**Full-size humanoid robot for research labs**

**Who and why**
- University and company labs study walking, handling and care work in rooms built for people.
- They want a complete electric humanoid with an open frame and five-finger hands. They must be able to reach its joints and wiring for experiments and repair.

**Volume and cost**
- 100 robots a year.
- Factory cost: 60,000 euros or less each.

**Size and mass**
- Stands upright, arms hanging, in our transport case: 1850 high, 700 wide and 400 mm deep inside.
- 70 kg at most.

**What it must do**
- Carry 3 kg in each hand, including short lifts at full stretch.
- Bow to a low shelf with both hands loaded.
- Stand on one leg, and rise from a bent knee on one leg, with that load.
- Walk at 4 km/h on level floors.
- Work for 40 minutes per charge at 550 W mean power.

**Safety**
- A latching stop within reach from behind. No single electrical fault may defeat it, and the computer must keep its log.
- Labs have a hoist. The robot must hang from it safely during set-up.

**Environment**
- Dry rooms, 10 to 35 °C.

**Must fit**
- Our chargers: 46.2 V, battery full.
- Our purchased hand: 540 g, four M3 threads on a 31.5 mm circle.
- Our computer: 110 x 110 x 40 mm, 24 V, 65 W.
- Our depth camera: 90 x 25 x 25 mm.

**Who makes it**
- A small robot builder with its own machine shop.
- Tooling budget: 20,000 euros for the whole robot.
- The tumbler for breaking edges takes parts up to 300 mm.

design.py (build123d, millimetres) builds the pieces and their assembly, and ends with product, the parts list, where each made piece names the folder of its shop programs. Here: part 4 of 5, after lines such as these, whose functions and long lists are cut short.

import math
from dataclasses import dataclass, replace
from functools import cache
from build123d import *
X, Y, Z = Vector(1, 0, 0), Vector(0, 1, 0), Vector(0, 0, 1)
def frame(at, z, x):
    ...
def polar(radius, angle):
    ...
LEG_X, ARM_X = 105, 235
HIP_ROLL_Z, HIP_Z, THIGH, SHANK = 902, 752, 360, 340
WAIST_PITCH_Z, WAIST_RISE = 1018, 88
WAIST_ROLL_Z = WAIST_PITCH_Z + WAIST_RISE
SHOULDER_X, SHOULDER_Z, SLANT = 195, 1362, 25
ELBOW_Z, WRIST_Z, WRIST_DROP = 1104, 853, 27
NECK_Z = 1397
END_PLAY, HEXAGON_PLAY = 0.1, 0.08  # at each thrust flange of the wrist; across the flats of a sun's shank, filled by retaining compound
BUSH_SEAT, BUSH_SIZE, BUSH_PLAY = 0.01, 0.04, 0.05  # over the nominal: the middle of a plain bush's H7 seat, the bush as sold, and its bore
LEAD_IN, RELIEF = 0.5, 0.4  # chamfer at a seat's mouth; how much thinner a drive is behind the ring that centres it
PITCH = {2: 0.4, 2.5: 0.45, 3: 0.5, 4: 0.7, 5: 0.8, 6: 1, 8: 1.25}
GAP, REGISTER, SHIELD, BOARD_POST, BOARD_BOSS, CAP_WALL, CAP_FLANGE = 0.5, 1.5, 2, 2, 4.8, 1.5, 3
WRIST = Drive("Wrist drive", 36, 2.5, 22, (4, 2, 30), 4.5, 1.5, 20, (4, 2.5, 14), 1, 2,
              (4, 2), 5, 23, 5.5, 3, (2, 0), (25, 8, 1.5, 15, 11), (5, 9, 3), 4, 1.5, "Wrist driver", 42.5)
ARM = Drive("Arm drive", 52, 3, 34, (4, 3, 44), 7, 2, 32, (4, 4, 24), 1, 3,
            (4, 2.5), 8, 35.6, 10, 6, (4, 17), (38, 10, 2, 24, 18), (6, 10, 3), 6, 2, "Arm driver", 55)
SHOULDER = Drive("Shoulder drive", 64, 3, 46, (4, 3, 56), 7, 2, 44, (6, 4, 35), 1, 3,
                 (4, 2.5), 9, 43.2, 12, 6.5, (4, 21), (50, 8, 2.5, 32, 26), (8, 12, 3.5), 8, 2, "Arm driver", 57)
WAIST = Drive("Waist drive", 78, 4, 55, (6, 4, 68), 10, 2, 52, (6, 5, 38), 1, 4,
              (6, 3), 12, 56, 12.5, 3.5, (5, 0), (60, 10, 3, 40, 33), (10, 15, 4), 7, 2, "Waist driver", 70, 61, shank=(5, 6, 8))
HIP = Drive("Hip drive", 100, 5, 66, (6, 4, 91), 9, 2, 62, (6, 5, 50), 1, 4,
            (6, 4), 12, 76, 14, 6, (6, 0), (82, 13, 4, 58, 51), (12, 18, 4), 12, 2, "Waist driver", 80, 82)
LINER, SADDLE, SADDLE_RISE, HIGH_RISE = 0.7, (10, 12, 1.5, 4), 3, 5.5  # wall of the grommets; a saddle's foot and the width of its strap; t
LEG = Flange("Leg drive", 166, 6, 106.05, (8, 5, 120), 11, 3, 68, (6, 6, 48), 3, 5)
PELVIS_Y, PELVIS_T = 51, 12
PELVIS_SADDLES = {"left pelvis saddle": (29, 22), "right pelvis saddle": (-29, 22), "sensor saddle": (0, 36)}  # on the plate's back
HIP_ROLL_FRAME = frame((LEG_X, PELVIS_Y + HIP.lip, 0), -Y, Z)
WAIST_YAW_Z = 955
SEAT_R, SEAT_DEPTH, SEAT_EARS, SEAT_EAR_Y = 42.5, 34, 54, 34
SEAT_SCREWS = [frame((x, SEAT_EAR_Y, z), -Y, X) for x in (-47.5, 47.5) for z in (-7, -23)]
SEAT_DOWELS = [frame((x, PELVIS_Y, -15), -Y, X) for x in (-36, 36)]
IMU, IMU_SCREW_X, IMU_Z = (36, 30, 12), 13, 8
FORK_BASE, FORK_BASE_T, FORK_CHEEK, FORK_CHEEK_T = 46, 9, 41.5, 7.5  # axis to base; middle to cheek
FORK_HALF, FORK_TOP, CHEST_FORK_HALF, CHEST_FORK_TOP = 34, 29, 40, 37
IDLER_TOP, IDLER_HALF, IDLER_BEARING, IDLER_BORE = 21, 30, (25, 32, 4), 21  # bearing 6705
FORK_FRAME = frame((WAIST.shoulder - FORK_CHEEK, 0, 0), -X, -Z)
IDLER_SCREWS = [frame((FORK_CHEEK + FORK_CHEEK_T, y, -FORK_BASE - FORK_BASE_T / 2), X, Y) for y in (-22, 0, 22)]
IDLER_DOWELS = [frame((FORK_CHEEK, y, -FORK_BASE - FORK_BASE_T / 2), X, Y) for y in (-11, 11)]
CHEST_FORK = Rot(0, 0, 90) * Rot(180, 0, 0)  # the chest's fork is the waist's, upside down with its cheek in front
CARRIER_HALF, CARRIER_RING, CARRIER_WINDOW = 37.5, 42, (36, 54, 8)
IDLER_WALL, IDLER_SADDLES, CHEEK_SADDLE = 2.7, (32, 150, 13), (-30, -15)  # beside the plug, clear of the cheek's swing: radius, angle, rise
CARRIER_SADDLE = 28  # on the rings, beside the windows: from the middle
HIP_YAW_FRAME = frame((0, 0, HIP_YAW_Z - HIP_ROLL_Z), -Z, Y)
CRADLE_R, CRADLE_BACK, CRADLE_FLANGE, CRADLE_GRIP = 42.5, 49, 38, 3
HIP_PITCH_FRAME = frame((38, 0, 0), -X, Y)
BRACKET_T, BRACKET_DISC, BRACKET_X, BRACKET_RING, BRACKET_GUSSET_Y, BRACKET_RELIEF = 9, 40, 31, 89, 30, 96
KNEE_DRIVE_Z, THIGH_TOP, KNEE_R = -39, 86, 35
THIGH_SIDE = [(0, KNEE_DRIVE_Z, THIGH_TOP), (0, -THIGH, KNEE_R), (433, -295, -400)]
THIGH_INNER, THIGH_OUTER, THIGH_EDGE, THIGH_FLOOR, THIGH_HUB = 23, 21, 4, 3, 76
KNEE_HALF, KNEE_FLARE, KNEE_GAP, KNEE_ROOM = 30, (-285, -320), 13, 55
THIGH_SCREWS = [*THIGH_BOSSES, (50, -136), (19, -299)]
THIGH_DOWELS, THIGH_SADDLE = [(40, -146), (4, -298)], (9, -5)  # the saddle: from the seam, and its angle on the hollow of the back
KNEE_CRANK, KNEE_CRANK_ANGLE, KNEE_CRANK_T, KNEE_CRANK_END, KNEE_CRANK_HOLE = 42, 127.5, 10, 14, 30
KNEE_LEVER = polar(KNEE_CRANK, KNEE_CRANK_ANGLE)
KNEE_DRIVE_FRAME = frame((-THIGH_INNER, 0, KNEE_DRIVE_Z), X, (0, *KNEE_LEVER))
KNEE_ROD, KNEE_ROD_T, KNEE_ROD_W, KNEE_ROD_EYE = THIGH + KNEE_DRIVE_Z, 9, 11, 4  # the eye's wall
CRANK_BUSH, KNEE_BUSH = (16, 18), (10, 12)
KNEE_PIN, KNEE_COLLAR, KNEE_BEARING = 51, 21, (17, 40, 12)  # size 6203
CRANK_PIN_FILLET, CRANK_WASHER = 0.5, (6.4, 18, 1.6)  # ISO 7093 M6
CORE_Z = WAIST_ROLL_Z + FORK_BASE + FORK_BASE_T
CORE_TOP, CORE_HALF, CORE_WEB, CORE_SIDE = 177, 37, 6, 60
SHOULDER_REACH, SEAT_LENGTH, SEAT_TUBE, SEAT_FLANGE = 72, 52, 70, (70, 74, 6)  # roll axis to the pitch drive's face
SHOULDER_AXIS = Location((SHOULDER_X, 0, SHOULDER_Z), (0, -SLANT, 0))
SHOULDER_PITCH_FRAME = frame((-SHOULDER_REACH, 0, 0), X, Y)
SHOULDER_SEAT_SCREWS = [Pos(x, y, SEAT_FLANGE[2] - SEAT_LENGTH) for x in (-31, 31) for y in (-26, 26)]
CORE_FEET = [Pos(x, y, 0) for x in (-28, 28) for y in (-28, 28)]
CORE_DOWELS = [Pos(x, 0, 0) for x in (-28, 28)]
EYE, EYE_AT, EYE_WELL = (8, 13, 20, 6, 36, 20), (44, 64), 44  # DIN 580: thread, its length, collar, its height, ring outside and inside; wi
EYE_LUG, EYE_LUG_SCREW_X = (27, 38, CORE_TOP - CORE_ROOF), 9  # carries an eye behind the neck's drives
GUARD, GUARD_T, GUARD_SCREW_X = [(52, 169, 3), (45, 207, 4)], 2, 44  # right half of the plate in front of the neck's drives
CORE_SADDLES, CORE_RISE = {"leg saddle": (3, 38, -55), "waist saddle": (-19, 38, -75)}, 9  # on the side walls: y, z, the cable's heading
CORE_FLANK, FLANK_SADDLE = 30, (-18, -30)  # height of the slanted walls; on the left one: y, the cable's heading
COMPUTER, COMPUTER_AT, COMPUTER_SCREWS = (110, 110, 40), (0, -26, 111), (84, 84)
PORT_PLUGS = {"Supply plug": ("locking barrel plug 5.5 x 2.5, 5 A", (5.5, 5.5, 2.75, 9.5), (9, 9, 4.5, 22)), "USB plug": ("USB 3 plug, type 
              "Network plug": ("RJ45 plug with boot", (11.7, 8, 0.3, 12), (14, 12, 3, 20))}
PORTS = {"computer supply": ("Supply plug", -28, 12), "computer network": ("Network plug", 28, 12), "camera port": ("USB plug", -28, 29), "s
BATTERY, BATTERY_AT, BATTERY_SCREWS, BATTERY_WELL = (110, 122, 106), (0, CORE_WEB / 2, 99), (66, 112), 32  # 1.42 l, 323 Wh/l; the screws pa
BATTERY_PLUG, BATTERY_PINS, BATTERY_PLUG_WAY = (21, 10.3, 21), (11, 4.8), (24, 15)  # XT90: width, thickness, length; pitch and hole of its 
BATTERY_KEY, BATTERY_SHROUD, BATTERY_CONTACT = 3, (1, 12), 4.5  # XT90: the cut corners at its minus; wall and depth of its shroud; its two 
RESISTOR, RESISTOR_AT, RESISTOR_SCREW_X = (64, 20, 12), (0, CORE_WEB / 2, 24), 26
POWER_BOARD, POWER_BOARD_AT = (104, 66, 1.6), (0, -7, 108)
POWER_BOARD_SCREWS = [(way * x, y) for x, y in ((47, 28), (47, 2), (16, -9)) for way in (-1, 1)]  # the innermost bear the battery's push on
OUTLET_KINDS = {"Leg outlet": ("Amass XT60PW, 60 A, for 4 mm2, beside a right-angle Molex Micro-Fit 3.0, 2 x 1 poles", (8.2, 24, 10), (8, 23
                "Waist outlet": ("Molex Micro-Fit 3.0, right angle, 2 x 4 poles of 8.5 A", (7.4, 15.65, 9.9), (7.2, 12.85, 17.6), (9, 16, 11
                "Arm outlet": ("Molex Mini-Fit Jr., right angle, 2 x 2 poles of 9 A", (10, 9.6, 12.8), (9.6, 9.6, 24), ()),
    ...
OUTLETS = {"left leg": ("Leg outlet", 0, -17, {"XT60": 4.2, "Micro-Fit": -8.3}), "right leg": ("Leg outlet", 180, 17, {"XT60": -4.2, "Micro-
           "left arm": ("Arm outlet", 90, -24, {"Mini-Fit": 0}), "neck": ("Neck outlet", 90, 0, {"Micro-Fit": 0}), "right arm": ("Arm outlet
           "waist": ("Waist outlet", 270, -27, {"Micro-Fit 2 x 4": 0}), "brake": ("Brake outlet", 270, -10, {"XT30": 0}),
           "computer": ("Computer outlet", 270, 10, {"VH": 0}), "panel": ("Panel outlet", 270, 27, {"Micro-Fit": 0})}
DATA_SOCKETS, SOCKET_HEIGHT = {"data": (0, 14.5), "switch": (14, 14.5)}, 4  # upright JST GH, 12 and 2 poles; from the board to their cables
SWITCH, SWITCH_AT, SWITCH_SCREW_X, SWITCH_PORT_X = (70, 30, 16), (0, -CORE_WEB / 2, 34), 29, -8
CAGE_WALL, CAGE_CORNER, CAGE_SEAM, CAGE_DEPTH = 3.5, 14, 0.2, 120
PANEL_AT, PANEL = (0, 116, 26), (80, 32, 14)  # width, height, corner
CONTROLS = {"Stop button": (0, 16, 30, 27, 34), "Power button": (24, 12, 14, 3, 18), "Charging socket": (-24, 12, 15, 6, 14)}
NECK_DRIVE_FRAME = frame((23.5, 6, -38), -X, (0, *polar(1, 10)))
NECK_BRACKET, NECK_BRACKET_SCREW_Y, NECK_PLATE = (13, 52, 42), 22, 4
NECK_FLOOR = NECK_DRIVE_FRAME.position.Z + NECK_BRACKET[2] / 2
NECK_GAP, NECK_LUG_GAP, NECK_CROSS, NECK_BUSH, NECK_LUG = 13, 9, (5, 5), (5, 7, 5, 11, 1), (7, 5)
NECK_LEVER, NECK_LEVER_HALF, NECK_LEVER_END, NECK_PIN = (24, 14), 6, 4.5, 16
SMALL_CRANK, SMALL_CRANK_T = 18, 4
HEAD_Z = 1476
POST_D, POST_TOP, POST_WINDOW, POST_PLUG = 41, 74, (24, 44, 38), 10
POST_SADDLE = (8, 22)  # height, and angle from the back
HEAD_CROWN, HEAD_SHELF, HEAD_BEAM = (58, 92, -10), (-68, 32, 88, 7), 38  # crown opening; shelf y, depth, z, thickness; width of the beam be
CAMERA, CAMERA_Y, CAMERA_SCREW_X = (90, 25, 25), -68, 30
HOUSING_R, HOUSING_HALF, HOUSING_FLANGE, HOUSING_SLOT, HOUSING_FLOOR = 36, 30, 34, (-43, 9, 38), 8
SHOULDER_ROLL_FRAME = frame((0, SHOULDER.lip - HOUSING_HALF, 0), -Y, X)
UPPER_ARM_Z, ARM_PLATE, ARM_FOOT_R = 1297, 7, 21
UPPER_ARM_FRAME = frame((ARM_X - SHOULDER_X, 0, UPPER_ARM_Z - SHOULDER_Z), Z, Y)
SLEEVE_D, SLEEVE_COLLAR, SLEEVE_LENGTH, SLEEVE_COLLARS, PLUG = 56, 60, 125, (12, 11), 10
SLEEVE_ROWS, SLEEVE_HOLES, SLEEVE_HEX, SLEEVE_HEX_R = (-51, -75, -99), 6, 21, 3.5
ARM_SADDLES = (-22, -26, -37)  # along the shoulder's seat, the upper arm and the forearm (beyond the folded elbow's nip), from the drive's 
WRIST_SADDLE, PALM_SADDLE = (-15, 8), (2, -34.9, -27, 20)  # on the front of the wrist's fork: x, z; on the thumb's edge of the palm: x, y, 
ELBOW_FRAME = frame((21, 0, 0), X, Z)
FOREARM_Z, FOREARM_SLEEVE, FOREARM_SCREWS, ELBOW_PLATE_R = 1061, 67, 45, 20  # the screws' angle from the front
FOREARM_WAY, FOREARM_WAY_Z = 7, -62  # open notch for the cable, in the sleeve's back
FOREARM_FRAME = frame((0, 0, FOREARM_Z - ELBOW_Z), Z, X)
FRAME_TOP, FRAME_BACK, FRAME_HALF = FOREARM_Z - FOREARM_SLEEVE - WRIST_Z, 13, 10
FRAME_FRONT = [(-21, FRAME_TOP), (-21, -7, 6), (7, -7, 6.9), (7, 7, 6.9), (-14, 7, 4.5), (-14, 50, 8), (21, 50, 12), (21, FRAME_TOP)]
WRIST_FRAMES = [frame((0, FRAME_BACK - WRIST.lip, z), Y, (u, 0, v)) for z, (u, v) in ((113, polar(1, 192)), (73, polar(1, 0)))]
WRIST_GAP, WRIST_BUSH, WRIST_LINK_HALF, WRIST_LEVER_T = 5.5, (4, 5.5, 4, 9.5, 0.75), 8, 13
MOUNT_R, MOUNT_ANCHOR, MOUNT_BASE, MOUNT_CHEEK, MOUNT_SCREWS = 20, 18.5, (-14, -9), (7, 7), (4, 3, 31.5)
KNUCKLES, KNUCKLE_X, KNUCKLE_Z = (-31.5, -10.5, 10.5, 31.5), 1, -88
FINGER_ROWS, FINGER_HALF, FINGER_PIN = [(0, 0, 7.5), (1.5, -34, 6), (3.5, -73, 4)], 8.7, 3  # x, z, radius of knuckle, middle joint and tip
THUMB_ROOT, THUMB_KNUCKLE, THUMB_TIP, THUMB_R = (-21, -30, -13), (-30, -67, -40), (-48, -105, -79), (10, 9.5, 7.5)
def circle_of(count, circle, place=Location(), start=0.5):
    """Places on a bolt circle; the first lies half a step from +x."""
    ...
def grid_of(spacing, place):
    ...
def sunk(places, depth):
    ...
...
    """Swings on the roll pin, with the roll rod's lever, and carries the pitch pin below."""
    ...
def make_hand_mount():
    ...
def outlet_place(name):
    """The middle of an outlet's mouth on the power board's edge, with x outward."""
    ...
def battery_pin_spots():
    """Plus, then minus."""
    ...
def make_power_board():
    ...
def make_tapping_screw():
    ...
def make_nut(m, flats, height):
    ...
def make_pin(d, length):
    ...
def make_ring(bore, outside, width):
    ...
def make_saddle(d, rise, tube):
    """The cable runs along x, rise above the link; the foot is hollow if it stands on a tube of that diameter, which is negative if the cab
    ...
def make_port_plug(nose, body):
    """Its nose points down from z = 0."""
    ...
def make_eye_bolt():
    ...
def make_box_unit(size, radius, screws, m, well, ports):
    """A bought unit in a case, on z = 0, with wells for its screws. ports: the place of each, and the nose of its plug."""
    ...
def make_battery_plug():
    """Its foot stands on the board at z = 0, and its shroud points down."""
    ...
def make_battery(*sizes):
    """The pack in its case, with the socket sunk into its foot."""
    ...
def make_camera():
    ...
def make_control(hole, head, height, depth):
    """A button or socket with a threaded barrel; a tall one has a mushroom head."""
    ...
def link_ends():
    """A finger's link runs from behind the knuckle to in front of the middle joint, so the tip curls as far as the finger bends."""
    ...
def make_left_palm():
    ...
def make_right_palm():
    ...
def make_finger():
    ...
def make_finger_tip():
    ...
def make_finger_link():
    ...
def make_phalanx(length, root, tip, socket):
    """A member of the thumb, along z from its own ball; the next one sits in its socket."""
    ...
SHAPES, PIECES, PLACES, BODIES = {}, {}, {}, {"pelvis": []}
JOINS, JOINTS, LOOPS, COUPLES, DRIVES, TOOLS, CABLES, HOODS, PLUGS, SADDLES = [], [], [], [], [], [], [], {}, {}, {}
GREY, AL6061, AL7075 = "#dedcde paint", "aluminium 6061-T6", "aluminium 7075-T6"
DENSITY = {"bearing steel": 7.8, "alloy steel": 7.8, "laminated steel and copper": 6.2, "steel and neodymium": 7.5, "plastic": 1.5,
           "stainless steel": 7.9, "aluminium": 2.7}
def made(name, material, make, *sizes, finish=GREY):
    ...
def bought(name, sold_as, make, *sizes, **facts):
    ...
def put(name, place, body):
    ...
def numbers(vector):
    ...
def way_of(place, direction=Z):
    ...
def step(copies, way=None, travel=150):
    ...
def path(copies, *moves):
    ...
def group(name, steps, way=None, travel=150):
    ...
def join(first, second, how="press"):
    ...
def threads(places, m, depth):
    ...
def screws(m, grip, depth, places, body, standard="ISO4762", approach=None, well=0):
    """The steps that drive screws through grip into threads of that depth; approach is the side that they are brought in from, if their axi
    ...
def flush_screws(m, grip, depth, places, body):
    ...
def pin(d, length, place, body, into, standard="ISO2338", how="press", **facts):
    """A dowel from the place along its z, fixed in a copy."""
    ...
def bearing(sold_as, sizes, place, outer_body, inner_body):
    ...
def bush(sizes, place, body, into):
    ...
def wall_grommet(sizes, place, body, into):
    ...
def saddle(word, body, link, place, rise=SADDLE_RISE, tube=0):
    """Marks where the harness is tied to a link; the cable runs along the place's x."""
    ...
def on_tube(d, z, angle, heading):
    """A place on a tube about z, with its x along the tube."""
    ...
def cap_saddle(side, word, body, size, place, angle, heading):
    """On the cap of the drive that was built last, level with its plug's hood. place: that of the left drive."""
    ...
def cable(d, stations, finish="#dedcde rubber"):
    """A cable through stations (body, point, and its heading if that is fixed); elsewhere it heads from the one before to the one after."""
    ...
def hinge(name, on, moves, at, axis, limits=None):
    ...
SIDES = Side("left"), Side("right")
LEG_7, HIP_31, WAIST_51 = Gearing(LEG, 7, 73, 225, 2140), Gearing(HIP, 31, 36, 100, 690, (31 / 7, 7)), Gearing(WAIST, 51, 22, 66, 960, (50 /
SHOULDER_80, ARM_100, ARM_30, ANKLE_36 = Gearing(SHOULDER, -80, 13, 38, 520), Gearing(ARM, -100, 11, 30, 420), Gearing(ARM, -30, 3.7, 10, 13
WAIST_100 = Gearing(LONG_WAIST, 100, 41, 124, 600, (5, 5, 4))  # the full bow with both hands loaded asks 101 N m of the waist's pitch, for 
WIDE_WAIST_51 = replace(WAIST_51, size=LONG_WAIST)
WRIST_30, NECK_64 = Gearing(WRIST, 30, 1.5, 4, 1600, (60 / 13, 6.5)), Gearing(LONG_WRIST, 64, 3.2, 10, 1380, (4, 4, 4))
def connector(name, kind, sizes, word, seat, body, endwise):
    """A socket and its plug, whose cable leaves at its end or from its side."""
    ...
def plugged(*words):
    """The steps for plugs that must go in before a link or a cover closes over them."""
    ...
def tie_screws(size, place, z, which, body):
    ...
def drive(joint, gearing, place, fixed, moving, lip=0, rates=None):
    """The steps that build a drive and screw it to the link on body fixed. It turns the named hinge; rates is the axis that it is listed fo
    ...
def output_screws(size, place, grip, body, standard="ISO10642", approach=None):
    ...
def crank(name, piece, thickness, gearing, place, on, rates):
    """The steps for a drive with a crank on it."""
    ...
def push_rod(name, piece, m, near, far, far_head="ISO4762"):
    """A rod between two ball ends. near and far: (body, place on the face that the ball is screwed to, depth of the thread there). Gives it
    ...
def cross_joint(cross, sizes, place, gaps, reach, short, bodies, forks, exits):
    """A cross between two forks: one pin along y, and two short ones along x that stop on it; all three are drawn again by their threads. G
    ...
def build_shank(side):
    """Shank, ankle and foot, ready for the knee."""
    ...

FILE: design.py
def build_hip(side):
    """From the roll drive to the thigh's outer half."""
    cradle_body, hip_body, thigh_body = side("hip cradle"), side("hip"), side("thigh")
    centre, hip = Pos(LEG_X, 0, HIP_ROLL_Z), Pos(LEG_X, 0, HIP_Z)
    left = (Pos(0, 0, HIP_ROLL_Z) * HIP_ROLL_FRAME, centre * HIP_YAW_FRAME, hip * HIP_PITCH_FRAME)
    roll, yaw, pitch = (side.turned(p) for p in left)
    hinge(side("hip roll"), "pelvis", cradle_body, side.vector(centre.position), side.axis(-Y), (-5, 45))
    hinge(side("hip yaw"), cradle_body, hip_body, side.vector(centre.position), side.axis(Z), (-40, 40))
    hinge(side("hip pitch"), hip_body, thigh_body, side.vector(hip.position), X, (-100, 40))
    bracket = put(side.handed("hip bracket", AL7075, make_left_hip_bracket, make_right_hip_bracket), side.shifted(hip), hip_body)
    outer = put(side.handed("outer thigh", AL7075, make_left_outer_thigh, make_right_outer_thigh), side.shifted(hip), thigh_body)
    knee = bearing("ball bearing, sealed", KNEE_BEARING, side.turned(hip * frame((KNEE_GAP + GAP, 0, -THIGH), X, Y)), thigh_body, side("shank"))
    join(knee[0], outer, "glue")
    (hollow_y, hollow_z, radius), (across_thigh, angle) = THIGH_SIDE[-1], THIGH_SADDLE
    saddle(side("thigh saddle"), thigh_body, outer, side.turned(hip * Pos(across_thigh, hollow_y, hollow_z) * Rot(angle, 0, 0) * frame((0, radius, 0), Y, -Z)))
    roll_drive = drive(side("hip roll"), HIP_31, roll, "pelvis", cradle_body)
    yaw_drive = drive(side("hip yaw"), WAIST_51, yaw, cradle_body, hip_body)
    for word, body, size, place, angles in (("hip roll", "pelvis", HIP, left[0], (110, 0)), ("hip yaw", cradle_body, WAIST, left[1], (0, 90))):
        cap_saddle(side, word + " in", body, size, place, angles[0], -1)
        cap_saddle(side, word + " out", body, size, place, angles[1], 1)
    return knee[1], [*roll_drive,
                     step(put(made("Hip cradle", AL7075, make_hip_cradle), side.shifted(centre), cradle_body), -Y, 120), *output_screws(HIP, roll, CRADLE_GRIP, cradle_body, "ISO4762"),
                     *yaw_drive, *group(hip_body, [step(bracket), *drive(side("hip pitch"), LEG_7, pitch, hip_body, thigh_body, HIP_PITCH_FRAME.position.X - BRACKET_X)], -Z, 60),
                     *output_screws(WAIST, yaw, BRACKET_T - WAIST.pilot, hip_body, "ISO4762"),
                     *group(side("outer thigh"), [step(outer), step(knee, side.vector(-X), 30)], side.vector(-X), 40),
                     *output_screws(LEG, pitch, HIP_PITCH_FRAME.position.X - LEG.proud - THIGH_OUTER + THIGH_FLOOR, thigh_body, approach=-Y)]


def build_knee(side, outer_race):
    """The thigh's inner half with the knee drive, its rod and the shank, closed against the outer half."""
    thigh_body, shank_body, rod_body, crank_body = side("thigh"), side("shank"), side("knee rod"), side("knee crank")
    hip, out = Pos(LEG_X, 0, HIP_Z), side.vector(X)
    on_seam = lambda x, y, z: side.turned(hip * frame((x, y, z), X, Y))
    hinge(side("knee"), thigh_body, shank_body, on_seam(0, 0, -THIGH).position, X, (-5, 110))
    inner = put(side.handed("inner thigh", AL7075, make_left_inner_thigh, make_right_inner_thigh), side.shifted(hip), thigh_body)
    race = bearing("ball bearing, sealed", KNEE_BEARING, on_seam(-KNEE_GAP - GAP - KNEE_BEARING[2], 0, -THIGH), thigh_body, shank_body)
    steps = [step(inner), step(race, out, 30), step([pin(4, 16, on_seam(-8, y, z), thigh_body, inner) for y, z in THIGH_DOWELS], out, 20),
             *crank(side("knee"), made("Knee crank", "alloy steel 42CrMo4", make_knee_crank, finish="bright steel"), KNEE_CRANK_T, LEG_7, side.turned(hip * KNEE_DRIVE_FRAME), thigh_body, {"joint": side("knee")})]
    shank, shank_steps = build_shank(side)
    top, bottom = (on_seam(0, KNEE_LEVER[0], KNEE_LEVER[1] + z) for z in (KNEE_DRIVE_Z, -THIGH))
    rod = put(made("Knee rod", "alloy steel 42CrMo4", make_knee_rod, finish="bright steel"), frame(top.position, out, -Z), rod_body)
    eyes = []
    for name, (bore, outside), place in (("Knee crank bush", CRANK_BUSH, top), ("Knee rod bush", KNEE_BUSH, bottom)):
        sold_as = f"wrapped steel bush with PTFE lining, {bore} x {outside} x {KNEE_ROD_T}, dry running, 140 MPa"
        eye = bought(name, sold_as, make_ring, bore + BUSH_PLAY, outside + BUSH_SIZE, KNEE_ROD_T, material="alloy steel", finish="zinc steel")
        eyes.append(join(put(eye, place * Pos(0, 0, -KNEE_ROD_T / 2), rod_body), rod))
    axle = put(made("Knee pin", "alloy steel 42CrMo4", make_knee_pin, finish="bright steel"), on_seam(0, 0, -THIGH), shank_body)
    join(race[0], inner, "glue")
    for first, second in ((axle, shank), (race[1], axle), (outer_race, axle)):
        join(first, second)
    hinge(rod_body, crank_body, rod_body, top.position, X)
    LOOPS.append({"between": [rod_body, shank_body], "at": numbers(bottom.position), "axis": [1, 0, 0]})
    end = KNEE_ROD_T / 2 + GAP
    washer = bought("Crank pin washer", "large or penny washer ISO7093 M6, 18 x 1.6, zinc steel", make_ring, *CRANK_WASHER, material="alloy steel", finish="zinc steel")
    lever_pin = pin(KNEE_BUSH[0], 24, bottom * Pos(0, 0, -12), shank_body, shank, "hardened dowel pin ISO8734", material="alloy steel", finish="ground steel")
    shank_steps += [step(axle, out, 60), *group(rod_body, [step(rod), step(eyes, out, 15)], Z, 60), step(lever_pin, out, 30)]
    steps += [*group(shank_body, shank_steps, out, 80), step(put(washer, top * Pos(0, 0, end), crank_body), out, 20),
              *screws(6, CRANK_WASHER[2], 9, [top * Pos(0, 0, end + CRANK_WASHER[2])], crank_body)]
    return [{"group": side("leg"), "steps": steps}, path("@" + side("leg"), out * -26, Y * -300),
            *flush_screws(4, THIGH_OUTER, 10, [on_seam(THIGH_OUTER, y, z) for y, z in THIGH_SCREWS[:-1]], thigh_body), *screws(4, THIGH_OUTER - 4, 10, [on_seam(THIGH_OUTER - 4, *THIGH_SCREWS[-1])], thigh_body)]

def build_hand(side, place):
    """A bought hand with six drives in its palm."""
    body, sold_as = side("hand"), "five-finger robot hand with six screw actuators and their controller, 48 V, 540 g"
    facts = dict(material="aluminium and plastic", finish=GREY)
    palm = put(bought(side("palm").capitalize(), sold_as, make_left_palm if side.way > 0 else make_right_palm, grams=410, threads=threads(circle_of(MOUNT_SCREWS[0], MOUNT_SCREWS[2]), MOUNT_SCREWS[1], 6), **facts), side.shifted(place), body)
    parts, (*edge, slope) = [palm], PALM_SADDLE
    saddle(side("palm saddle"), body, palm, side.turned(place * Pos(edge) * Rot(-slope, 0, 0) * frame((0, 0, 0), -Y, -Z)))

    def digit(word, name, seat, on, carrier, axis, limits):
        parts.append(put(name, side.turned(seat), side(word)))
        DRIVES.append({"joint": hinge(side(word), on, side(word), side.vector(seat.position), side.axis(axis), limits), "by": [carrier, parts[-1]], "rated": 0.8, "peak": 1, "speed": 260})

    for word, y in zip(("index finger", "middle finger", "ring finger", "little finger"), KNUCKLES):
        seat = place * Pos(KNUCKLE_X, y, KNUCKLE_Z)
        digit(word, bought("Finger", sold_as, make_finger, grams=11, **facts), seat, body, palm, Y, (0, 85))
        middle, upper, lower = (side.vector((seat * Pos(x, 0, z)).position) for x, z, *_ in (FINGER_ROWS[1], *link_ends()))
        for member, make, grams, on, at in (("tip", make_finger_tip, 8, side(word), middle), ("link", make_finger_link, 1, body, upper)):
            name = side(f"{word} {member}")
            parts.append(put(bought("Finger " + member, sold_as, make, grams=grams, **facts), side.turned(seat), hinge(name, on, name, at, side.axis(Y))))
        LOOPS.append({"between": [side(word + " link"), side(word + " tip")], "at": numbers(lower), "axis": [0, 1, 0]})
    root, knuckle, tip = ((place * Pos(p)).position for p in (THUMB_ROOT, THUMB_KNUCKLE, THUMB_TIP))
    digit("thumb swing", bought("Thumb base", sold_as, make_phalanx, (knuckle - root).length, *THUMB_R[:2], True, grams=25, **facts), Location(Plane(root, z_dir=knuckle - root)), body, palm, -Z, (0, 70))
    digit("thumb", bought("Thumb", sold_as, make_phalanx, (tip - knuckle).length, *THUMB_R[1:], False, grams=25, **facts), Location(Plane(knuckle, z_dir=tip - knuckle)), side("thumb swing"), parts[-1], X, (0, 35))
    TOOLS.append({"on": palm, "at": numbers(side.vector((place * Pos(-25, 0, -55)).position)), "payload_kg": 3})
    return step(parts)


def build_forearm(side):
    """The steps for the frame with the wrist's drives and rods, and those for cover and hand."""
    body, link_body, hand_body = side("forearm"), side("wrist link"), side("hand")
    wrist, low = Pos(ARM_X, 0, WRIST_Z), Pos(ARM_X, 0, WRIST_Z - WRIST_DROP)
    hinge(side("wrist roll"), body, link_body, side.vector(wrist.position), side.axis(-Y), (-50, 55))
    hinge(side("wrist pitch"), link_body, hand_body, side.vector(low.position), X, (-35, 35))
    holder = put(side.handed("forearm frame", AL7075, make_left_forearm_frame, make_right_forearm_frame), side.shifted(wrist), body)
    link = put(made("Wrist link", AL7075, make_wrist_link), side.turned(wrist), link_body)
    mount = put(made("Hand mount", AL7075, make_hand_mount), side.shifted(low), hand_body)
    seats = [side.turned(at * frame(way * (gap - WRIST_BUSH[4] - END_PLAY) * axis, way * axis, Z)) for at, gap, axis in ((wrist, WRIST_GAP, Y), (low, WRIST_LINK_HALF, X)) for way in (-1, 1)]
    saddle(side("wrist saddle"), body, holder, side.turned(wrist * frame((WRIST_SADDLE[0], -FRAME_HALF, WRIST_SADDLE[1]), -Y, -Z)))
    steps = [step(holder)]
    swing = [*group(link_body, [step(link), *(step(bush(WRIST_BUSH, seat, link_body, link), way_of(seat), 10) for seat in seats)], -Z, 40),
             step(pin(WRIST_BUSH[0], 2 * FRAME_HALF, side.turned(wrist * frame((0, -FRAME_HALF, 0), Y, X)), body, holder), -Y, 25)]
    face = WRIST.shoulder + SMALL_CRANK_T
    anchors = {"pitch": (hand_body, low * frame((0, MOUNT_ANCHOR, 0), Y, X), 5), "roll": (link_body, wrist * frame((SMALL_CRANK, WRIST_LEVER_T / 2, 0), Y, X), WRIST_LEVER_T)}
    last = {}  # the pitch rod's leverage changes with the pose, from 2 to 9 N m, and 5 in the middle; both axes are listed with their drive's own torque
    for (axis, (far, anchor, thread)), place in reversed(list(zip(anchors.items(), WRIST_FRAMES))):
        name, place = side("wrist " + axis), side.turned(wrist * place)
        steps += crank(name, made("Small crank", AL7075, make_small_crank), SMALL_CRANK_T, WRIST_30, place, body, {"joint": name, **({"with": side("wrist roll")} if axis == "pitch" else {})})
        rod, first, last[axis] = push_rod(name, f"Wrist {axis} rod", 3, (name + " crank", place * Pos(SMALL_CRANK, 0, face), SMALL_CRANK_T), (far, side.turned(anchor), thread), "ISO7380" if axis == "roll" else "ISO4762")
        steps += rod + first
    cover = put(side.handed("forearm cover", "PA12", make_left_forearm_cover, make_right_forearm_cover), side.shifted(wrist), body)
    under, top = MOUNT_BASE
    hand = [build_hand(side, low * Pos(0, 0, under)), step(mount, Z, 20), *flush_screws(MOUNT_SCREWS[1], top - under, 5.5, circle_of(MOUNT_SCREWS[0], MOUNT_SCREWS[2], side.shifted(low * Pos(0, 0, top))), hand_body)]
    reach = WRIST_LINK_HALF + MOUNT_CHEEK[1]
    closing = [*plugged(side("wrist pitch"), side("wrist roll")), step(cover, -Z, 200)]
    for place in cover_screw_places():
        closing += flush_screws(3, abs(place.position.X) - FRAME_FRONT[-1][0], 6.5, [side.turned(wrist * place)], body)
    return steps, [*closing, *swing, *last["roll"], *group(hand_body, hand, -Z, 40), step(pin(WRIST_BUSH[0], 2 * reach, side.turned(low * frame((-reach, 0, 0), X, Y)), hand_body, mount), side.vector(X), 40), *last["pitch"]]


def build_arm(side):
    shoulder_body, bracket_body, upper_body, elbow_body, fore_body = (side(word) for word in ("shoulder", "shoulder bracket", "upper arm", "elbow bracket", "forearm"))
    shoulder, elbow = Pos(SHOULDER_X, 0, SHOULDER_Z), Pos(ARM_X, 0, ELBOW_Z)
    left = (SHOULDER_AXIS * SHOULDER_PITCH_FRAME, SHOULDER_AXIS * SHOULDER_ROLL_FRAME, shoulder * UPPER_ARM_FRAME, elbow * ELBOW_FRAME, elbow * FOREARM_FRAME)
    pitch, roll, yaw, bend, twist = (side.turned(p) for p in left)
    hinge(side("shoulder pitch"), "chest", shoulder_body, side.vector(shoulder.position), side.axis(way_of(SHOULDER_AXIS, X)), (-160, 110))
    hinge(side("shoulder roll"), shoulder_body, bracket_body, side.vector(shoulder.position), side.axis(-Y), (-33, 187))
    hinge(side("upper arm yaw"), bracket_body, upper_body, yaw.position, side.axis(Z), (-170, 170))
    hinge(side("elbow"), upper_body, elbow_body, side.vector(elbow.position), X, (-130, 130))
    hinge(side("forearm yaw"), elbow_body, fore_body, twist.position, side.axis(Z), (-170, 170))
    along_seat, along_upper_arm, along_forearm = ARM_SADDLES

    def collar(place, length, body, turn=0):
        return flush_screws(3, (SLEEVE_COLLAR - ARM.od) / 2, 6.5, [place * p for p in radial(SLEEVE_COLLAR, PLUG / 2 - length, start=turn)], body)

    sleeve_place = frame(twist.position, Z, Y)
    tube = put(made("Forearm sleeve", AL6061, make_forearm_sleeve), sleeve_place, fore_body)
    saddle(side("forearm saddle"), fore_body, tube, sleeve_place * on_tube(SLEEVE_D, along_forearm, 0, -1), tube=SLEEVE_D)
    lower = [step(tube), *drive(side("forearm yaw"), ARM_30, twist, fore_body, elbow_body),
             step(put(made("Elbow bracket", AL7075, make_elbow_bracket), side.turned(elbow), elbow_body), Z, 20), *output_screws(ARM, twist, ARM_PLATE - ARM.pilot, elbow_body),
             *plugged(side("forearm yaw")), wall_grommet((FOREARM_WAY, 0, SLEEVE_COLLAR, ARM.od + 0.4), sleeve_place * Pos(0, 0, FOREARM_WAY_Z), fore_body, tube)]
    wrist, hand = build_forearm(side)
    lower += [*group(side("wrist"), wrist, -Z, 30), *collar(twist, FOREARM_SLEEVE, fore_body, FOREARM_SCREWS), *hand]
    stem = [step(put(made("Elbow stem", AL7075, make_elbow_stem), side.turned(elbow), upper_body)), *drive(side("elbow"), ARM_100, bend, upper_body, elbow_body)]
    cap_saddle(side, "elbow saddle", upper_body, ARM, left[3], 225, 1)
    tube = put(made("Upper arm sleeve", AL6061, make_upper_arm_sleeve), yaw, upper_body)
    saddle(side("upper arm saddle"), upper_body, tube, yaw * on_tube(SLEEVE_D, along_upper_arm, 0, -1), tube=SLEEVE_D)
    window = yaw * Rot(0, 0, side.way * 180 / SLEEVE_HOLES) * Pos(0, 0, SLEEVE_ROWS[1])  # the chain goes in and out here
    upper = [step(tube), *drive(side("upper arm yaw"), ARM_100, yaw, upper_body, bracket_body),
             step(put(side.handed("shoulder bracket", AL7075, make_left_shoulder_bracket, make_right_shoulder_bracket), side.shifted(shoulder), bracket_body), Z, 20),
             *output_screws(ARM, yaw, ARM_PLATE + 1 - ARM.pilot, bracket_body), *plugged(side("upper arm yaw")), wall_grommet((SLEEVE_HEX, SLEEVE_HEX_R, SLEEVE_D, ARM.od), window, upper_body, tube),
             *group(side("elbow stem"), stem, -Z, 30), *collar(yaw, SLEEVE_LENGTH, upper_body), *group(fore_body, lower, side.vector(X), 80), *output_screws(ARM, bend, ARM_PLATE - ARM.pilot, elbow_body)]
    tube = put(made("Shoulder seat", AL6061, make_shoulder_seat), pitch, "chest")
    saddle(side("shoulder saddle"), "chest", tube, pitch * on_tube(SEAT_TUBE - RELIEF, along_seat, 0, 1), tube=SEAT_TUBE - RELIEF)
    seat = [step(tube), *drive(side("shoulder pitch"), SHOULDER_80, pitch, "chest", shoulder_body), *plugged(side("shoulder pitch"))]
    housing = frame(side.vector(shoulder.position), side.axis(way_of(SHOULDER_AXIS)), side.vector(way_of(SHOULDER_AXIS, X)))
    steps = [*group(side("shoulder seat"), seat, way_of(pitch), 30), *screws(4, SEAT_FLANGE[2], 6.5, [pitch * p for p in SHOULDER_SEAT_SCREWS], "chest"),
             step(put(made("Shoulder housing", AL7075, make_shoulder_housing), housing, shoulder_body), way_of(pitch), 30), *output_screws(SHOULDER, pitch, HOUSING_FLOOR, shoulder_body, "ISO4762"),
             *drive(side("shoulder roll"), SHOULDER_80, roll, shoulder_body, bracket_body)]
    cap_saddle(side, "shoulder roll in", shoulder_body, SHOULDER, left[1], 180, -1)
    cap_saddle(side, "shoulder roll out", shoulder_body, SHOULDER, left[1], -60, 1)
    return [*steps, {"group": side("arm"), "steps": upper}, path("@" + side("arm"), Y * -8, side.vector(X) * 150), *output_screws(SHOULDER, roll, ARM_PLATE - SHOULDER.pilot, bracket_body)]


def build_neck():
    neck, head = Pos(0, 0, NECK_Z), frame((0, 0, HEAD_Z), -Z, Y)
    hinge("neck roll", "chest", "neck cross", neck.position, -Y, (-20, 20))
    hinge("neck pitch", "neck cross", "neck", neck.position, X, (-30, 20))
    hinge("neck yaw", "neck", "head", head.position, Z, (-155, 155))
    steps, tops = [], []  # both motors work together in pitch and against each other in roll; each is listed for one axis with its own torque
    for side, axis, other in zip(SIDES, ("pitch", "roll"), ("roll", "pitch")):
        name, at = "neck " + axis, neck * Pos(NECK_DRIVE_FRAME.position)
        place, lever = side.turned(neck * NECK_DRIVE_FRAME), side.turned(neck * frame((NECK_LEVER_HALF, *NECK_LEVER), X, Y))
        bracket = put(side.handed("neck bracket", AL6061, make_left_neck_bracket, make_right_neck_bracket), side.shifted(at), "chest")
        saddle(side("neck saddle"), "chest", bracket, side.turned(at * frame((NECK_BRACKET[0] / 2 - WRIST.lip, NECK_BRACKET[1] / 2, 0), Y, Z)))
        unit = [step(bracket), *crank(name, made("Small crank", AL7075, make_small_crank), SMALL_CRANK_T, WRIST_30, place, "chest", {"joint": name, "with": "neck " + other})]
        rod, first, second = push_rod(name, "Neck rod", 3, (name + " crank", place * Pos(SMALL_CRANK, 0, WRIST.shoulder + SMALL_CRANK_T), SMALL_CRANK_T), ("neck", lever, NECK_LEVER_HALF - 1))
        steps, tops = steps + group(name + " bracket", unit + rod + first, Z, 80), tops + second
    base, cross = put(made("Neck base", AL6061, make_neck_base), neck, "chest"), put(made("Neck cross", AL7075, make_neck_cross), neck, "neck cross")
    column = put(made("Neck column", AL6061, make_neck_column), neck, "neck")
    base_bushes, roll_pin, column_bushes, pitch_pins = cross_joint(cross, NECK_BUSH, neck, (NECK_LUG_GAP, NECK_GAP), NECK_LUG_GAP + NECK_LUG[1], NECK_PIN, ("neck cross", "chest", "neck"), (base, column), (Z, -Z))
    tube = put(made("Head post", AL6061, make_head_post), Pos(0, 0, HEAD_Z), "head")
    for side in SIDES:
        saddle(side("head saddle"), "head", tube, on_tube(POST_D, HEAD_Z + POST_SADDLE[0], 90 - side.way * POST_SADDLE[1], 1), tube=POST_D)
    post = [step(tube), *drive("neck yaw", NECK_64, head, "head", "neck"), step(column, -Z, 20), *output_screws(WRIST, head, 5, "neck", "ISO4762"), *column_bushes]
    shelf = Pos(0, CAMERA_Y, HEAD_Z + HEAD_SHELF[2] + HEAD_SHELF[3])
    holes_under = [frame((x, 0, 0), -Z, X) for x in (-CAMERA_SCREW_X, CAMERA_SCREW_X)]
    camera = bought("Depth camera", "stereo depth camera 90 x 25 x 25, USB, 5 V 3.5 W", make_camera, material="aluminium and glass", finish=GREY, grams=72, threads=threads(holes_under, 3, 6))
    skull = [step(put(made("Head cage", "PA12", make_head_cage), Pos(0, 0, HEAD_Z), "head")), step(put(camera, shelf, "head"), -Y, 60),
             *screws(3, HEAD_SHELF[3], 5.5, [shelf * p * Pos(0, 0, HEAD_SHELF[3]) for p in holes_under], "head")]
    tapping = bought("Tapping screw", "TAPPING 2.9x9.5", make_tapping_screw)
    fixings = [step(put(tapping, p, "head"), way_of(p), 12) for p in radial(POST_D, HEAD_Z + POST_TOP - POST_PLUG / 2, 2)]
    return [*steps, *group("neck base", [step(base), *base_bushes, step(cross, Z, 30), *roll_pin], Z, 80),
            *screws(4, NECK_PLATE + NECK_BRACKET[2], 9, [neck * p for p in neck_screw_places(NECK_FLOOR + NECK_PLATE)], "chest"),
            *group("neck", post, Z, 60), *pitch_pins, *tops, *plugged("neck yaw"), *group("head", skull, Z, 120), *fixings]


def waist_joint(name, gearing, place, fork, fork_body, limits):
    """The drive and idler plate in a ring of the carrier, and the steps that close a fork round them."""
    size, seat, out = gearing.size, place * FORK_FRAME, way_of(place, X)
    hinge(name, *((fork_body, "waist carrier") if name == "waist pitch" else ("waist carrier", fork_body)), place.position, out, limits)
    plate = put(made("Idler plate", AL6061, make_idler_plate), seat, "waist carrier")
    cheek = put(made("Idler cheek", AL6061, make_idler_cheek), place, fork_body)
    race = bearing("ball bearing, sealed", IDLER_BEARING, place * frame((FORK_CHEEK + 1, 0, 0), X, Y), fork_body, "waist carrier")
    join(race[0], cheek, "glue")
    join(race[1], plate)
    radius, angle, rise = IDLER_SADDLES
    for word, heading in ((" in", -1), (" out", 1)):
        turn = angle * heading * (1 if name == "waist pitch" else -1)
        saddle(name + word, "waist carrier", plate, seat * Rot(0, 0, turn) * frame((radius, 0, size.z_end), -Z, X * heading), rise)
    saddle(name + " cheek saddle", fork_body, cheek, place * frame((FORK_CHEEK + FORK_CHEEK_T, 0, CHEEK_SADDLE[0]), X, (0, *polar(1, CHEEK_SADDLE[1]))))
    return [*drive(name, gearing, seat, "waist carrier", fork_body), *group(name + " idler", [step(plate), step(race, out, 15)], out, 30), *tie_screws(size, seat, size.z_tie, (1, 2, 4, 5), "waist carrier")], [
        *output_screws(WAIST, seat, FORK_CHEEK_T - WAIST.pilot, fork_body), step([pin(4, 12, place * p, fork_body, fork) for p in sunk(IDLER_DOWELS, 7)], out, 15),
        step(cheek, out, 30), *flush_screws(4, FORK_CHEEK_T, 9.5, [place * p for p in IDLER_SCREWS], fork_body)]


def box_unit(name, sold_as, grams, size, radius, place, screw_places, m, depth, body, well=0, ports=(), make=make_box_unit):
    """A bought unit, and the screws that pass through it."""
    grip = size[2] - (well or m)
    unit = put(bought(name, sold_as, make, size, radius, screw_places, m, well or m, ports, material="aluminium case", finish=GREY, grams=grams), place, body)
    return [step(unit, way_of(place), 120), *screws(m, grip, depth, [place * Pos(0, 0, grip) * p for p in screw_places], body, well=well)]


def port_plug(word, kind, place):
    sold_as, nose, body = PORT_PLUGS[kind]
    HOODS[word] = ("chest", place * Pos(0, 0, body[3] / 2), (*body[:2], body[3]), True)
    return path(put(bought(kind, sold_as, make_port_plug, nose, body, material="plastic", finish="black plastic"), place, "chest"), way_of(place) * (nose[3] + 1), -Y * 60)


def power_board(place):
    """The steps that fit the board with its sockets, and with the plug on its back that the battery is pushed onto; the other plugs wait for the harness."""
    board, sold_as, reach = put(made("Power board", "FR4", make_power_board, finish="green"), place, "chest"), "Amass XT90 plug for board mounting, 90 A", BATTERY_PLUG[2] - 1
    shroud = bought("Battery plug", sold_as, make_battery_plug, material="plastic", finish="yellow plastic")
    contact = bought("Battery plug contact", sold_as, make_pin, BATTERY_CONTACT, reach + POWER_BOARD[2], material="brass", finish="brass")
    sockets = []
    for word, (name, *_) in OUTLETS.items():
        kind, *sizes = OUTLET_KINDS[name]
        (height, _, depth), hood = sizes[0], sizes[2]
        seat = place * outlet_place(word) * frame((-depth, 0, height / 2), X, Z)
        socket, mate = connector(name, kind, sizes, word, seat, "chest", not hood)
        sockets.append(join(socket, board, "solder"))
        PLUGS[word] = path(mate, way_of(seat) * (2 * depth / 3 + 0.5), -Y * 80)
    inlet = [put(shroud, place * Pos(0, BATTERY_AT[2] - POWER_BOARD_AT[2]), "chest"), *(join(put(contact, place * Pos(x, y, -reach), "chest"), board, "solder") for x, y in battery_pin_spots())]
    return [*group("power board", [step(board), step(sockets, -Y, 15), step(inlet, Y, 15)], -Y, 60),
            *screws(3, POWER_BOARD[2], 6.5, [place * Pos(x, y, POWER_BOARD[2]) for x, y in POWER_BOARD_SCREWS], "chest")]


def build_trunk():
    pelvis, seat, core = Pos(0, 0, HIP_ROLL_Z), Pos(0, 0, WAIST_YAW_Z), Pos(0, 0, CORE_Z)
    yaw, pitch, roll = seat * Rot(0, 0, 90), Pos(0, 0, WAIST_PITCH_Z), Pos(0, 0, WAIST_ROLL_Z) * CHEST_FORK
    hinge("waist yaw", "pelvis", "waist fork", seat.position, Z, (-60, 60))
    plate = put(made("Pelvis plate", AL7075, make_pelvis_plate), pelvis, "pelvis")
    holder, waist_fork, chest_fork = (put(made(name, AL7075, make), place, body) for name, make, place, body in
                                      (("Waist seat", make_waist_seat, seat, "pelvis"), ("Waist fork", make_waist_fork, pitch, "waist fork"), ("Chest fork", make_chest_fork, roll, "chest")))
    for word, (x, z) in PELVIS_SADDLES.items():
        saddle(word, "pelvis", plate, pelvis * frame((x, PELVIS_Y + PELVIS_T, z), Y, -Z))
    saddle("waist yaw saddle", "pelvis", holder, seat * on_tube(2 * SEAT_R, -SEAT_DEPTH / 2, 25, -1), tube=2 * SEAT_R)
    pair = lambda x: [Pos(-x, 0), Pos(x, 0)]
    steps = [step(plate), step([pin(4, 12, seat * p * Pos(0, 0, -6), "pelvis", plate) for p in SEAT_DOWELS], -Y, 20),
             *group("waist seat", [step(holder), *drive("waist yaw", WAIST_51, yaw, "pelvis", "waist fork")], -Y, 30),
             *screws(5, PELVIS_Y - SEAT_EAR_Y - 6, PELVIS_T - 1, [seat * p for p in sunk(SEAT_SCREWS, 6)], "pelvis"),
             *box_unit("Inertial unit", "inertial measurement unit, USB, 5 V", 30, IMU, 4, pelvis * frame((0, PELVIS_Y + PELVIS_T, IMU_Z), Y, X), pair(IMU_SCREW_X), 3, 6, "pelvis"),
             step(waist_fork, Z, 30), *output_screws(WAIST, yaw, FORK_BASE_T - WAIST.pilot, "waist fork")]
    carrier = put(made("Waist carrier", AL6061, make_waist_carrier), pitch, "waist carrier")
    pitch_drive, close_pitch = waist_joint("waist pitch", WAIST_100, pitch, waist_fork, "waist fork", (-30, 70))
    roll_drive, close_roll = waist_joint("waist roll", WIDE_WAIST_51, roll, chest_fork, "chest", (-40, 40))
    chest = put(made("Chest core", AL6061, make_chest_core), core, "chest")
    for side in SIDES:
        for word, (y, z, angle) in CORE_SADDLES.items():
            saddle(side(word), "chest", chest, side.turned(core * frame((CORE_SIDE, y, z), X, (0, *polar(1, angle)))), CORE_RISE)
        saddle(side("carrier saddle"), "waist carrier", carrier, side.turned(pitch * frame((CARRIER_SADDLE, CARRIER_RING, 0), Y, -Z)), tube=-2 * CARRIER_RING)
    flank = Pos((CHEST_FORK_HALF + CORE_SIDE) / 2, FLANK_SADDLE[0], CORE_FLANK / 2) * Rot(0, math.degrees(math.atan2(CORE_SIDE - CHEST_FORK_HALF, CORE_FLANK)), 0)
    saddle("flank saddle", "chest", chest, core * flank * frame((0, 0, 0), X, (0, *polar(1, FLANK_SADDLE[1]))))
    saddle("ring saddle", "waist carrier", carrier, frame((CARRIER_RING, CARRIER_SADDLE, WAIST_ROLL_Z), X, -Z), tube=-2 * CARRIER_RING)
    uplink = Pos(SWITCH_PORT_X, 0, SWITCH[2])
    frame_steps = [step(chest), step([pin(4, 12, core * p * Pos(0, 0, -6), "chest", chest) for p in CORE_DOWELS], -Z, 20), step(chest_fork, -Z, 30),
                   *flush_screws(5, FORK_BASE_T, 7.5, facing([core * Pos(0, 0, -FORK_BASE_T) * p for p in CORE_FEET]), "chest"), *power_board(core * frame(POWER_BOARD_AT, -Y, X)),
                   *box_unit("Network switch", "10BASE-T1S Ethernet switch module, six terminated multidrop ports and a 100BASE-TX uplink, 24 V 4 W", 45, SWITCH, 6, core * frame(SWITCH_AT, -Y, X),
                             pair(SWITCH_SCREW_X), 3, CORE_WEB, "chest", ports=[(uplink, PORT_PLUGS["Network plug"][1])]),
                   *box_unit("Brake resistor", "aluminium-clad braking resistor 3.3 ohm, 50 W, 750 W for 3 s, with thermal fuse 150 C", 35, RESISTOR, 2, core * frame(RESISTOR_AT, Y, X), pair(RESISTOR_SCREW_X), 3, CORE_WEB, "chest"),
                   step([pin(5, 12, core * p * Pos(0, 0, -7), "chest", chest) for p in lug_places()], Y, 20),
                   step([put(made("Lifting lug", AL7075, make_lifting_lug), core * p, "chest") for p in lug_places()], Y, 20),
                   *screws(5, EYE_LUG[1], 12.5, [p for place in lug_places() for p in lug_screw_places(core * place * Pos(0, 0, EYE_LUG[1]))], "chest")]
    PLUGS["switch uplink"] = port_plug("switch uplink", "Network plug", core * frame(SWITCH_AT, -Y, X) * uplink)
    return steps, [*group("waist carrier", [step(carrier), *pitch_drive, *roll_drive], X, 120), *close_pitch, *group("chest", frame_steps, -Y, 120), *close_roll]

def close_chest():
    """The computer covers the power board's sockets, so it follows the harness, and is then plugged in from below. The battery makes contact as it is pushed home. The lifting eyes go in through their well."""
    core = Pos(0, 0, CORE_Z)
    computer, pack, guard = core * frame(COMPUTER_AT, -Y, X), core * frame(BATTERY_AT, Y, X), core * frame((0, -CORE_HALF, 0), -Y, X)
    ports = {word: (kind, frame((x, -COMPUTER[1] / 2, z), -Y, X)) for word, (kind, x, z) in PORTS.items()}
    steps = [*box_unit("Computer", "mini computer, 14 cores, with fan and wireless, 24 V 65 W", 620, COMPUTER, 10, computer, grid_of(COMPUTER_SCREWS, Location()), 4, 9, "chest",
                       ports=[(place, PORT_PLUGS[kind][1]) for kind, place in ports.values()]),
             *(port_plug(word, kind, computer * place) for word, (kind, place) in ports.items()),
             step(put(made("Neck guard", AL6061, make_neck_guard), guard, "chest"), -Y, 60), *screws(3, GUARD_T, 6.5, [core * p for p in guard_screw_places(-CORE_HALF - GUARD_T)], "chest", "ISO7380"),
             *box_unit("Battery", "lithium battery pack, 11 pouch cells in series, 46.2 V, 460 Wh, 60 A, with protection board, thermistor and anti-spark XT90 socket", 2700, BATTERY, 10, pack,
                       grid_of(BATTERY_SCREWS, Location()), 4, CORE_WEB, "chest", BATTERY_WELL, make=make_battery)]
    back = [step(put(made("Back cage", "PA12", make_back_cage), core, "chest"))]
    kinds = (("mushroom stop switch 16 mm, 30 mm head, twist release, two separate opening contacts, 48 V 2 A", "red plastic"), ("power push switch, latching, 48 V 2 A", "stainless steel"), ("charging socket, two poles, 60 V 5 A", "nickel"))
    for (name, (x, hole, *sizes)), (sold_as, finish) in zip(CONTROLS.items(), kinds):
        place = core * frame(PANEL_AT, Y, X) * Pos(x, 0)
        thread = lambda male, z: [{"male": male, "d": hole, "pitch": 1, "from": [0, 0, 0], "to": [0, 0, z]}]
        control = bought(name, sold_as, make_control, hole, *sizes, material="plastic", finish=finish, threads=thread(True, -sizes[-1]))
        nut = bought(name + " nut", sold_as, make_nut, hole, hole + 3, 3, material="plastic", finish="black plastic", threads=thread(False, 3))
        back += [step(put(control, place, "chest"), Y, 40), step(put(nut, place * Pos(0, 0, -CAGE_WALL - 3), "chest"), -Y, 40)]
    steps += [*group("back cage", back, Y, 130), step(put(made("Front cage", "PA12", make_front_cage), core, "chest"), -Y, 130)]
    steps += screws(3, CAGE_WALL, 6.5, [core * place for way in (-1, 1) for place in post_places(way, CORE_HALF + CAGE_WALL)], "chest", well=80)
    eye = bought("Lifting eye", "eye bolt DIN580 M8, 140 kg, steel C15E, zinc-plated", make_eye_bolt, material="forged steel C15E", finish="zinc steel", grams=47,
                 threads=[{"male": True, "d": EYE[0], "pitch": PITCH[EYE[0]], "from": [0, 0, -EYE[1]], "to": [0, 0, 0]}])
    return [*steps, step([put(eye, core * p, "chest") for p in eye_places()], Z, 70)]


def build_robot():
    pelvis, upper_body = build_trunk()
    hips = [build_hip(side) for side in SIDES]
    legs = [s for _, steps in hips for s in steps] + [s for side, (race, _) in zip(SIDES, hips) for s in build_knee(side, race)]
    arms = [s for side in SIDES for s in build_arm(side)]
    return pelvis + legs + upper_body + build_neck() + plugged("neck pitch", "neck roll") + arms


@cache
def shape(name):
    make, sizes = SHAPES[name]
    return make(*sizes)


def copies(name):
    return [shape(name).moved(place) for place in PLACES[name]]


def weighed(pieces):
    """Bought parts of one solid material weigh what their drawn volume gives."""
    return {name: {"grams": round(shape(name).volume * DENSITY[entry["material"]] / 1000, 2), **entry} if entry.get("material") in DENSITY else entry for name, entry in pieces.items()}


ORDER, CLOSING = build_robot(), close_chest()


# ================================================================ harness
# Each limb is one chain of four-core cable (46 V pair, data pair), with one latching plug at each drive. The cores are spliced through in the plug's hood,
# so its contacts carry that drive's current only, and the last hood of each chain holds the data pair's 100 ohms. A chain is laid from outside,
# in open slots and windows, and tied to a saddle on each side of every loop, which is a tenth longer than its joints' whole ranges ask. The gauge changes only behind a fuse:
# 7 across, 4 mm2, 40 A; 5 across, 1.5 mm2, 15 A; 4 across, 0.75 mm2, 8 A; 3 across, 0.34 mm2, 4 A.
# other ends: body, place and the way that the cable leaves; those of the limbs are given for the left side
TERMINALS = {"brake resistor": ("chest", -32, 11, 1187, -X), "switch ports": ("chest", -2, -15, 1210, Z), "switch supply": ("chest", 3, -15, 1210, Z),
             "inertial unit": ("pelvis", 0, 68, 925, Z), "camera": ("head", 0, -55.5, 1584, Y), "hand": ("hand", 237, -41, 760, Vector(0, -0.6, 0.8)),
             "stop button": ("chest", 0, 82, 1184, -Y), "power button": ("chest", 24, 98, 1184, -Y), "charging socket": ("chest", -24, 102, 1184, -Y),
             "stop button return": ("chest", 0, 82, 1189, -Y), "power button return": ("chest", 24, 98, 1189, -Y), "charging return": ("chest", -24, 102, 1189, -Y)}
# from, to, diameter, and what lies between: points as (body, x, y, z), and saddles by name
TRUNK_ROUTES = [
    ("computer", "computer supply", 3, [("chest", 10, -18, 1218), ("chest", 10, -23, 1205), ("chest", 7, -28, 1186), ("chest", -5, -34, 1177), ("chest", -20, -38, 1183)]),
    ("data", "switch ports", 3, [("chest", 0, -22, 1278), ("chest", 0, -22, 1261), ("chest", -1, -14, 1236)]),
    ("switch", "switch supply", 3, [("chest", 13, -21, 1280), ("chest", 10, -24, 1270), ("chest", 2, -16, 1238)]),
    ("computer network", "switch uplink", 4, [("chest", 17, -39, 1175), ("chest", 9, -56, 1164), ("chest", -2, -68, 1173), ("chest", -11, -62, 1187)]),
    ("brake", "brake resistor", 4, [("chest", -10, -15, 1215), ("chest", -11, -30, 1208), ("chest", -21, -45, 1204), ("chest", -45, -44, 1199), ("chest", -48, -12, 1193), ("chest", -43, 6, 1188)]),
    ("sensor port", "inertial unit", 3, [("chest", 40, -50, 1182), ("chest", 52, -39, 1176), "flank saddle", ("chest", 68, 20, 1171), ("waist carrier", 44, 37, 1135), "ring saddle", ("waist carrier", 51, 38, 1075), ("waist carrier", 45, 108, 1067), ("waist fork", 0, 125, 1009), ("pelvis", 0, 71, 970), "sensor saddle"]),
    ("panel", "stop button", 4, [("chest", 32, -14, 1217), ("chest", 40, -11, 1203), ("chest", 45, 1, 1191), ("chest", 41, 29, 1185), ("chest", 25, 48, 1184), ("chest", 6, 64, 1184)]),
    ("stop button", "power button", 2, [("chest", 10, 72, 1183), ("chest", 22, 80, 1183)]),
    ("stop button", "charging socket", 2, [("chest", -10, 72, 1186), ("chest", -22, 80, 1185)]),
    ("stop button return", "power button return", 2, [("chest", 10, 72, 1189), ("chest", 22, 80, 1189)]),
    ("stop button return", "charging return", 2, [("chest", -10, 72, 1191), ("chest", -22, 80, 1191)]),
    ("waist", "waist roll", 5, [("chest", -52, -16, 1221), ("chest", -67, -20, 1212), "right waist saddle", ("chest", -61, -10, 1167), ("chest", -56, 2, 1138), ("chest", -67, 26, 1103), ("waist carrier", -61, 51, 1066), ("waist carrier", -34, 56, 1061), "waist roll in"]),
    ("waist roll", "waist pitch", 5, ["waist roll out", ("waist carrier", 34, 49, 1064), ("waist carrier", 52, 28, 1058), "waist pitch in"]),
    ("waist pitch", "waist yaw", 5, ["waist pitch out", ("waist carrier", 58, -37, 1060), ("waist carrier", 62, -59, 1049), ("waist carrier", 63, -60, 1016), ("waist fork", 57, -33, 995), "waist pitch cheek saddle", ("waist fork", 68, 39, 997), ("waist fork", 76, 49, 990), ("pelvis", 80, 51, 976), ("pelvis", 76, 46, 964), ("pelvis", 48, 24, 952), "waist yaw saddle", ("pelvis", 41, 13, 891)]),
    ("neck", "neck pitch", 3, [("chest", 0, -16, 1322), ("chest", 3, -23, 1338), ("chest", 19, -29, 1345), ("chest", 57, -27, 1349), ("chest", 69, -10, 1355)]),
    ("neck pitch", "neck roll", 3, [("chest", 68, -14, 1363), ("chest", 52, -26, 1360), ("chest", 0, -27, 1353), ("chest", -52, -26, 1357), ("chest", -68, -12, 1359)]),
    ("neck roll", "neck yaw", 3, [("chest", -68, 27, 1355), ("chest", -60, 37, 1348), ("chest", -38, 38, 1342), "right neck saddle", ("chest", -25, 39, 1385), ("neck", -31, 80, 1421), ("neck", -16, 48, 1455), "right head saddle", ("head", -7, 31, 1510), ("head", -5, 25, 1522), ("head", -4, 17, 1526)]),
    ("camera port", "camera", 3, [("chest", -37, -47, 1184), ("chest", -43, -35, 1184), ("chest", -44, -24, 1199), ("chest", -31, -21, 1221), ("chest", -15, -22, 1245), ("chest", -8, -22, 1300), ("chest", -4, -16, 1329), ("chest", -3, 0, 1344), ("chest", 2, 21, 1344), ("chest", 18, 34, 1344), "neck saddle", ("chest", 25, 39, 1385), ("neck", 30, 80, 1420), ("neck", 15, 49, 1456), "head saddle", ("head", 8, 25, 1517), ("head", 3, 10, 1532), ("head", 1, 2, 1543), ("head", 0, -7, 1569), ("head", 0, -33, 1583)]),
]
LIMB_ROUTES = [
    ("leg", "hip roll", 7, [("chest", 73, -8, 1220), "leg saddle", ("chest", 64, 23, 1174), ("chest", 38, 55, 1155), ("chest", 31, 89, 1133), ("waist carrier", 31, 97, 1094), ("waist carrier", 30, 61, 1058), "carrier saddle", ("waist carrier", 28, 53, 1004), ("waist carrier", 28, 66, 995), ("waist fork", 27, 115, 998), ("waist fork", 28, 129, 981), ("pelvis", 29, 123, 959), ("pelvis", 29, 79, 942), ("pelvis", 29, 72, 934), "pelvis saddle", ("pelvis", 24, 79, 894), ("pelvis", 27, 103, 874), ("pelvis", 41, 118, 870), "hip roll in"]),
    ("hip roll", "hip yaw", 7, ["hip roll out", ("pelvis", 106, 130, 968), ("pelvis", 106, 99, 983), ("hip cradle", 106, 65, 971), "hip yaw in"]),
    ("hip yaw", "hip pitch", 7, ["hip yaw out", ("hip cradle", 154, 12, 935), ("hip cradle", 171, 51, 911), ("hip cradle", 172, 89, 867), ("hip", 180, 114, 812), ("hip", 189, 101, 772), "hip pitch drive in"]),
    ("hip pitch", "knee", 7, ["hip pitch drive out", ("hip", 189, 102, 732), ("thigh", 169, 122, 671), ("thigh", 115, 126, 633), ("thigh", 60, 123, 660), ("thigh", 36, 100, 700), "knee drive in"]),
    ("knee", "ankle pitch", 4, ["knee drive out", ("thigh", 46, 92, 675), ("thigh", 96, 75, 599), "thigh saddle", ("thigh", 124, 56, 400), ("shank", 141, 34, 356), "shank saddle"]),
    ("ankle pitch", "ankle roll", 4, [("shank", 137, 30, 315), ("shank", 113, 37, 311), "calf saddle", ("shank", 86, 37, 271), ("shank", 71, 27, 263)]),
    ("arm", "shoulder pitch", 4, [("chest", 29, -17, 1321), ("chest", 36, -20, 1326), ("chest", 46, -23, 1325), ("chest", 58, -22, 1315), ("chest", 64, -16, 1310)]),
    ("shoulder pitch", "shoulder roll", 4, [("chest", 70, 34, 1304), ("chest", 86, 44, 1311), "shoulder saddle", ("chest", 142, 59, 1308), ("shoulder", 120, 104, 1318), ("shoulder", 147, 98, 1351), ("shoulder", 155, 49, 1344), "shoulder roll in"]),
    ("shoulder roll", "upper arm yaw", 4, ["shoulder roll out", ("shoulder", 234, 46, 1337), ("shoulder bracket", 271, 88, 1353), ("shoulder bracket", 261, 112, 1324), ("upper arm", 235, 71, 1319), ("upper arm", 237, 37, 1300), "upper arm saddle", ("upper arm", 233, 37, 1258), ("upper arm", 213, 55, 1233), ("upper arm", 217, 49, 1218), ("upper arm", 227, 30, 1220), ("upper arm", 232, 16, 1232)]),
    ("upper arm yaw", "elbow", 4, [("upper arm", 226, 17, 1232), ("upper arm", 216, 24, 1222), ("upper arm", 210, 26, 1209), ("upper arm", 206, 27, 1184), ("upper arm", 197, 12, 1145)]),
    ("elbow", "forearm yaw", 4, ["elbow saddle", ("upper arm", 190, 36, 1073), ("elbow bracket", 191, 81, 1065), ("elbow bracket", 225, 107, 1085), ("forearm", 236, 66, 1085), ("forearm", 235, 36, 1061), ("forearm", 235, 30.5, 1037), "forearm saddle", ("forearm", 235, 37, 1007), ("forearm", 235, 30, 999)]),
    ("forearm yaw", "wrist pitch", 4, [("forearm", 241, -19, 995), ("forearm", 248, -30, 987), ("forearm", 248, -34, 981), ("forearm", 244, -36, 974)]),
    ("wrist pitch", "wrist roll", 4, [("forearm", 234, -35, 946)]),
    ("wrist roll", "hand", 4, [("forearm", 233, -35, 904), ("forearm", 223, -18, 880), "wrist saddle", ("wrist link", 221, -19, 851), ("wrist link", 233, -60, 833), ("hand", 237, -39, 795), "palm saddle"]),
]


def lay(side, start, end, d, ways):
    """One length of the harness."""
    known = lambda word, names: side(word) if side(word) in names else word

    def passing(way):
        if not isinstance(way, str):
            return known(way[0], BODIES), side.vector(way[1:])
        body, link, place, rise, tube = SADDLES[known(way, SADDLES)]
        name = f"Cable saddle {d}" + (" tall" if rise > CORE_RISE else " high" * (rise > SADDLE_RISE)) + (f" {'for' if tube > 0 else 'round'} tube {abs(tube):.0f}" if tube else "")
        bought(name, f"bonded cable saddle with its tie, for {d} mm, nylon", make_saddle, d, rise, tube, material="plastic", finish="#dedcde plastic")
        ORDER.append(step(join(put(name, place, body), link, "glue"), way_of(place), 15))
        return body, (place * Pos(0, 0, rise + d / 2)).position, way_of(place, X)

    def station(word, beside):
        """Body, point and outward heading of an end."""
        if known(word, HOODS) in HOODS:  # from the side of the hood that faces the cable's way
            body, place, sizes, lying = HOODS[known(word, HOODS)]
            toward = list((place.inverse() * Pos(beside[1])).position)
            k = 2 if lying else int(abs(toward[1]) > abs(toward[0]))
            at = [math.copysign(size / 2 if n == k else min(abs(v), (size - d) / 2 - 0.3), v) for n, (v, size) in enumerate(zip(toward, sizes))]
            point = (place * Pos(*at)).position
            return body, point, (beside[1] - point).normalized() if len(beside) > 2 else way_of(place, (X, Y, Z)[k]) * math.copysign(1, toward[k])
        if word in TERMINALS:
            body, *at, heading = TERMINALS[word]
            return known(body, BODIES), side.vector(at), side.vector(heading)
        return "chest", (Pos(0, 0, CORE_Z) * frame(POWER_BOARD_AT, -Y, X) * Pos(*DATA_SOCKETS[word], POWER_BOARD[2] + SOCKET_HEIGHT)).position, -Y

    between = [passing(way) for way in ways]
    body, point, heading = station(end, between[-1])
    cable(d, [station(start, between[0]), *between, (body, point, -heading)])


ORDER += plugged(*PLUGS)
for route in TRUNK_ROUTES:
    lay(SIDES[0], *route)
for limb_side in SIDES:
    for route in LIMB_ROUTES:
        lay(limb_side, *route)
ORDER += CLOSING


def limbs(sides, **angles):
    return {side(joint.replace("_", " ")): angle for side in sides for joint, angle in angles.items()}


def stride(side, other, share):
    """One leg is lifted and swung forward with its sole level, and the other arm swings with it."""
    lifted = dict(hip_pitch=-45, knee=70, ankle_pitch=-25, hip_roll=6, ankle_roll=-6, hip_yaw=12)
    return {**limbs([side], **{joint: angle * share for joint, angle in lifted.items()}), other("shoulder pitch"): -30 * share}
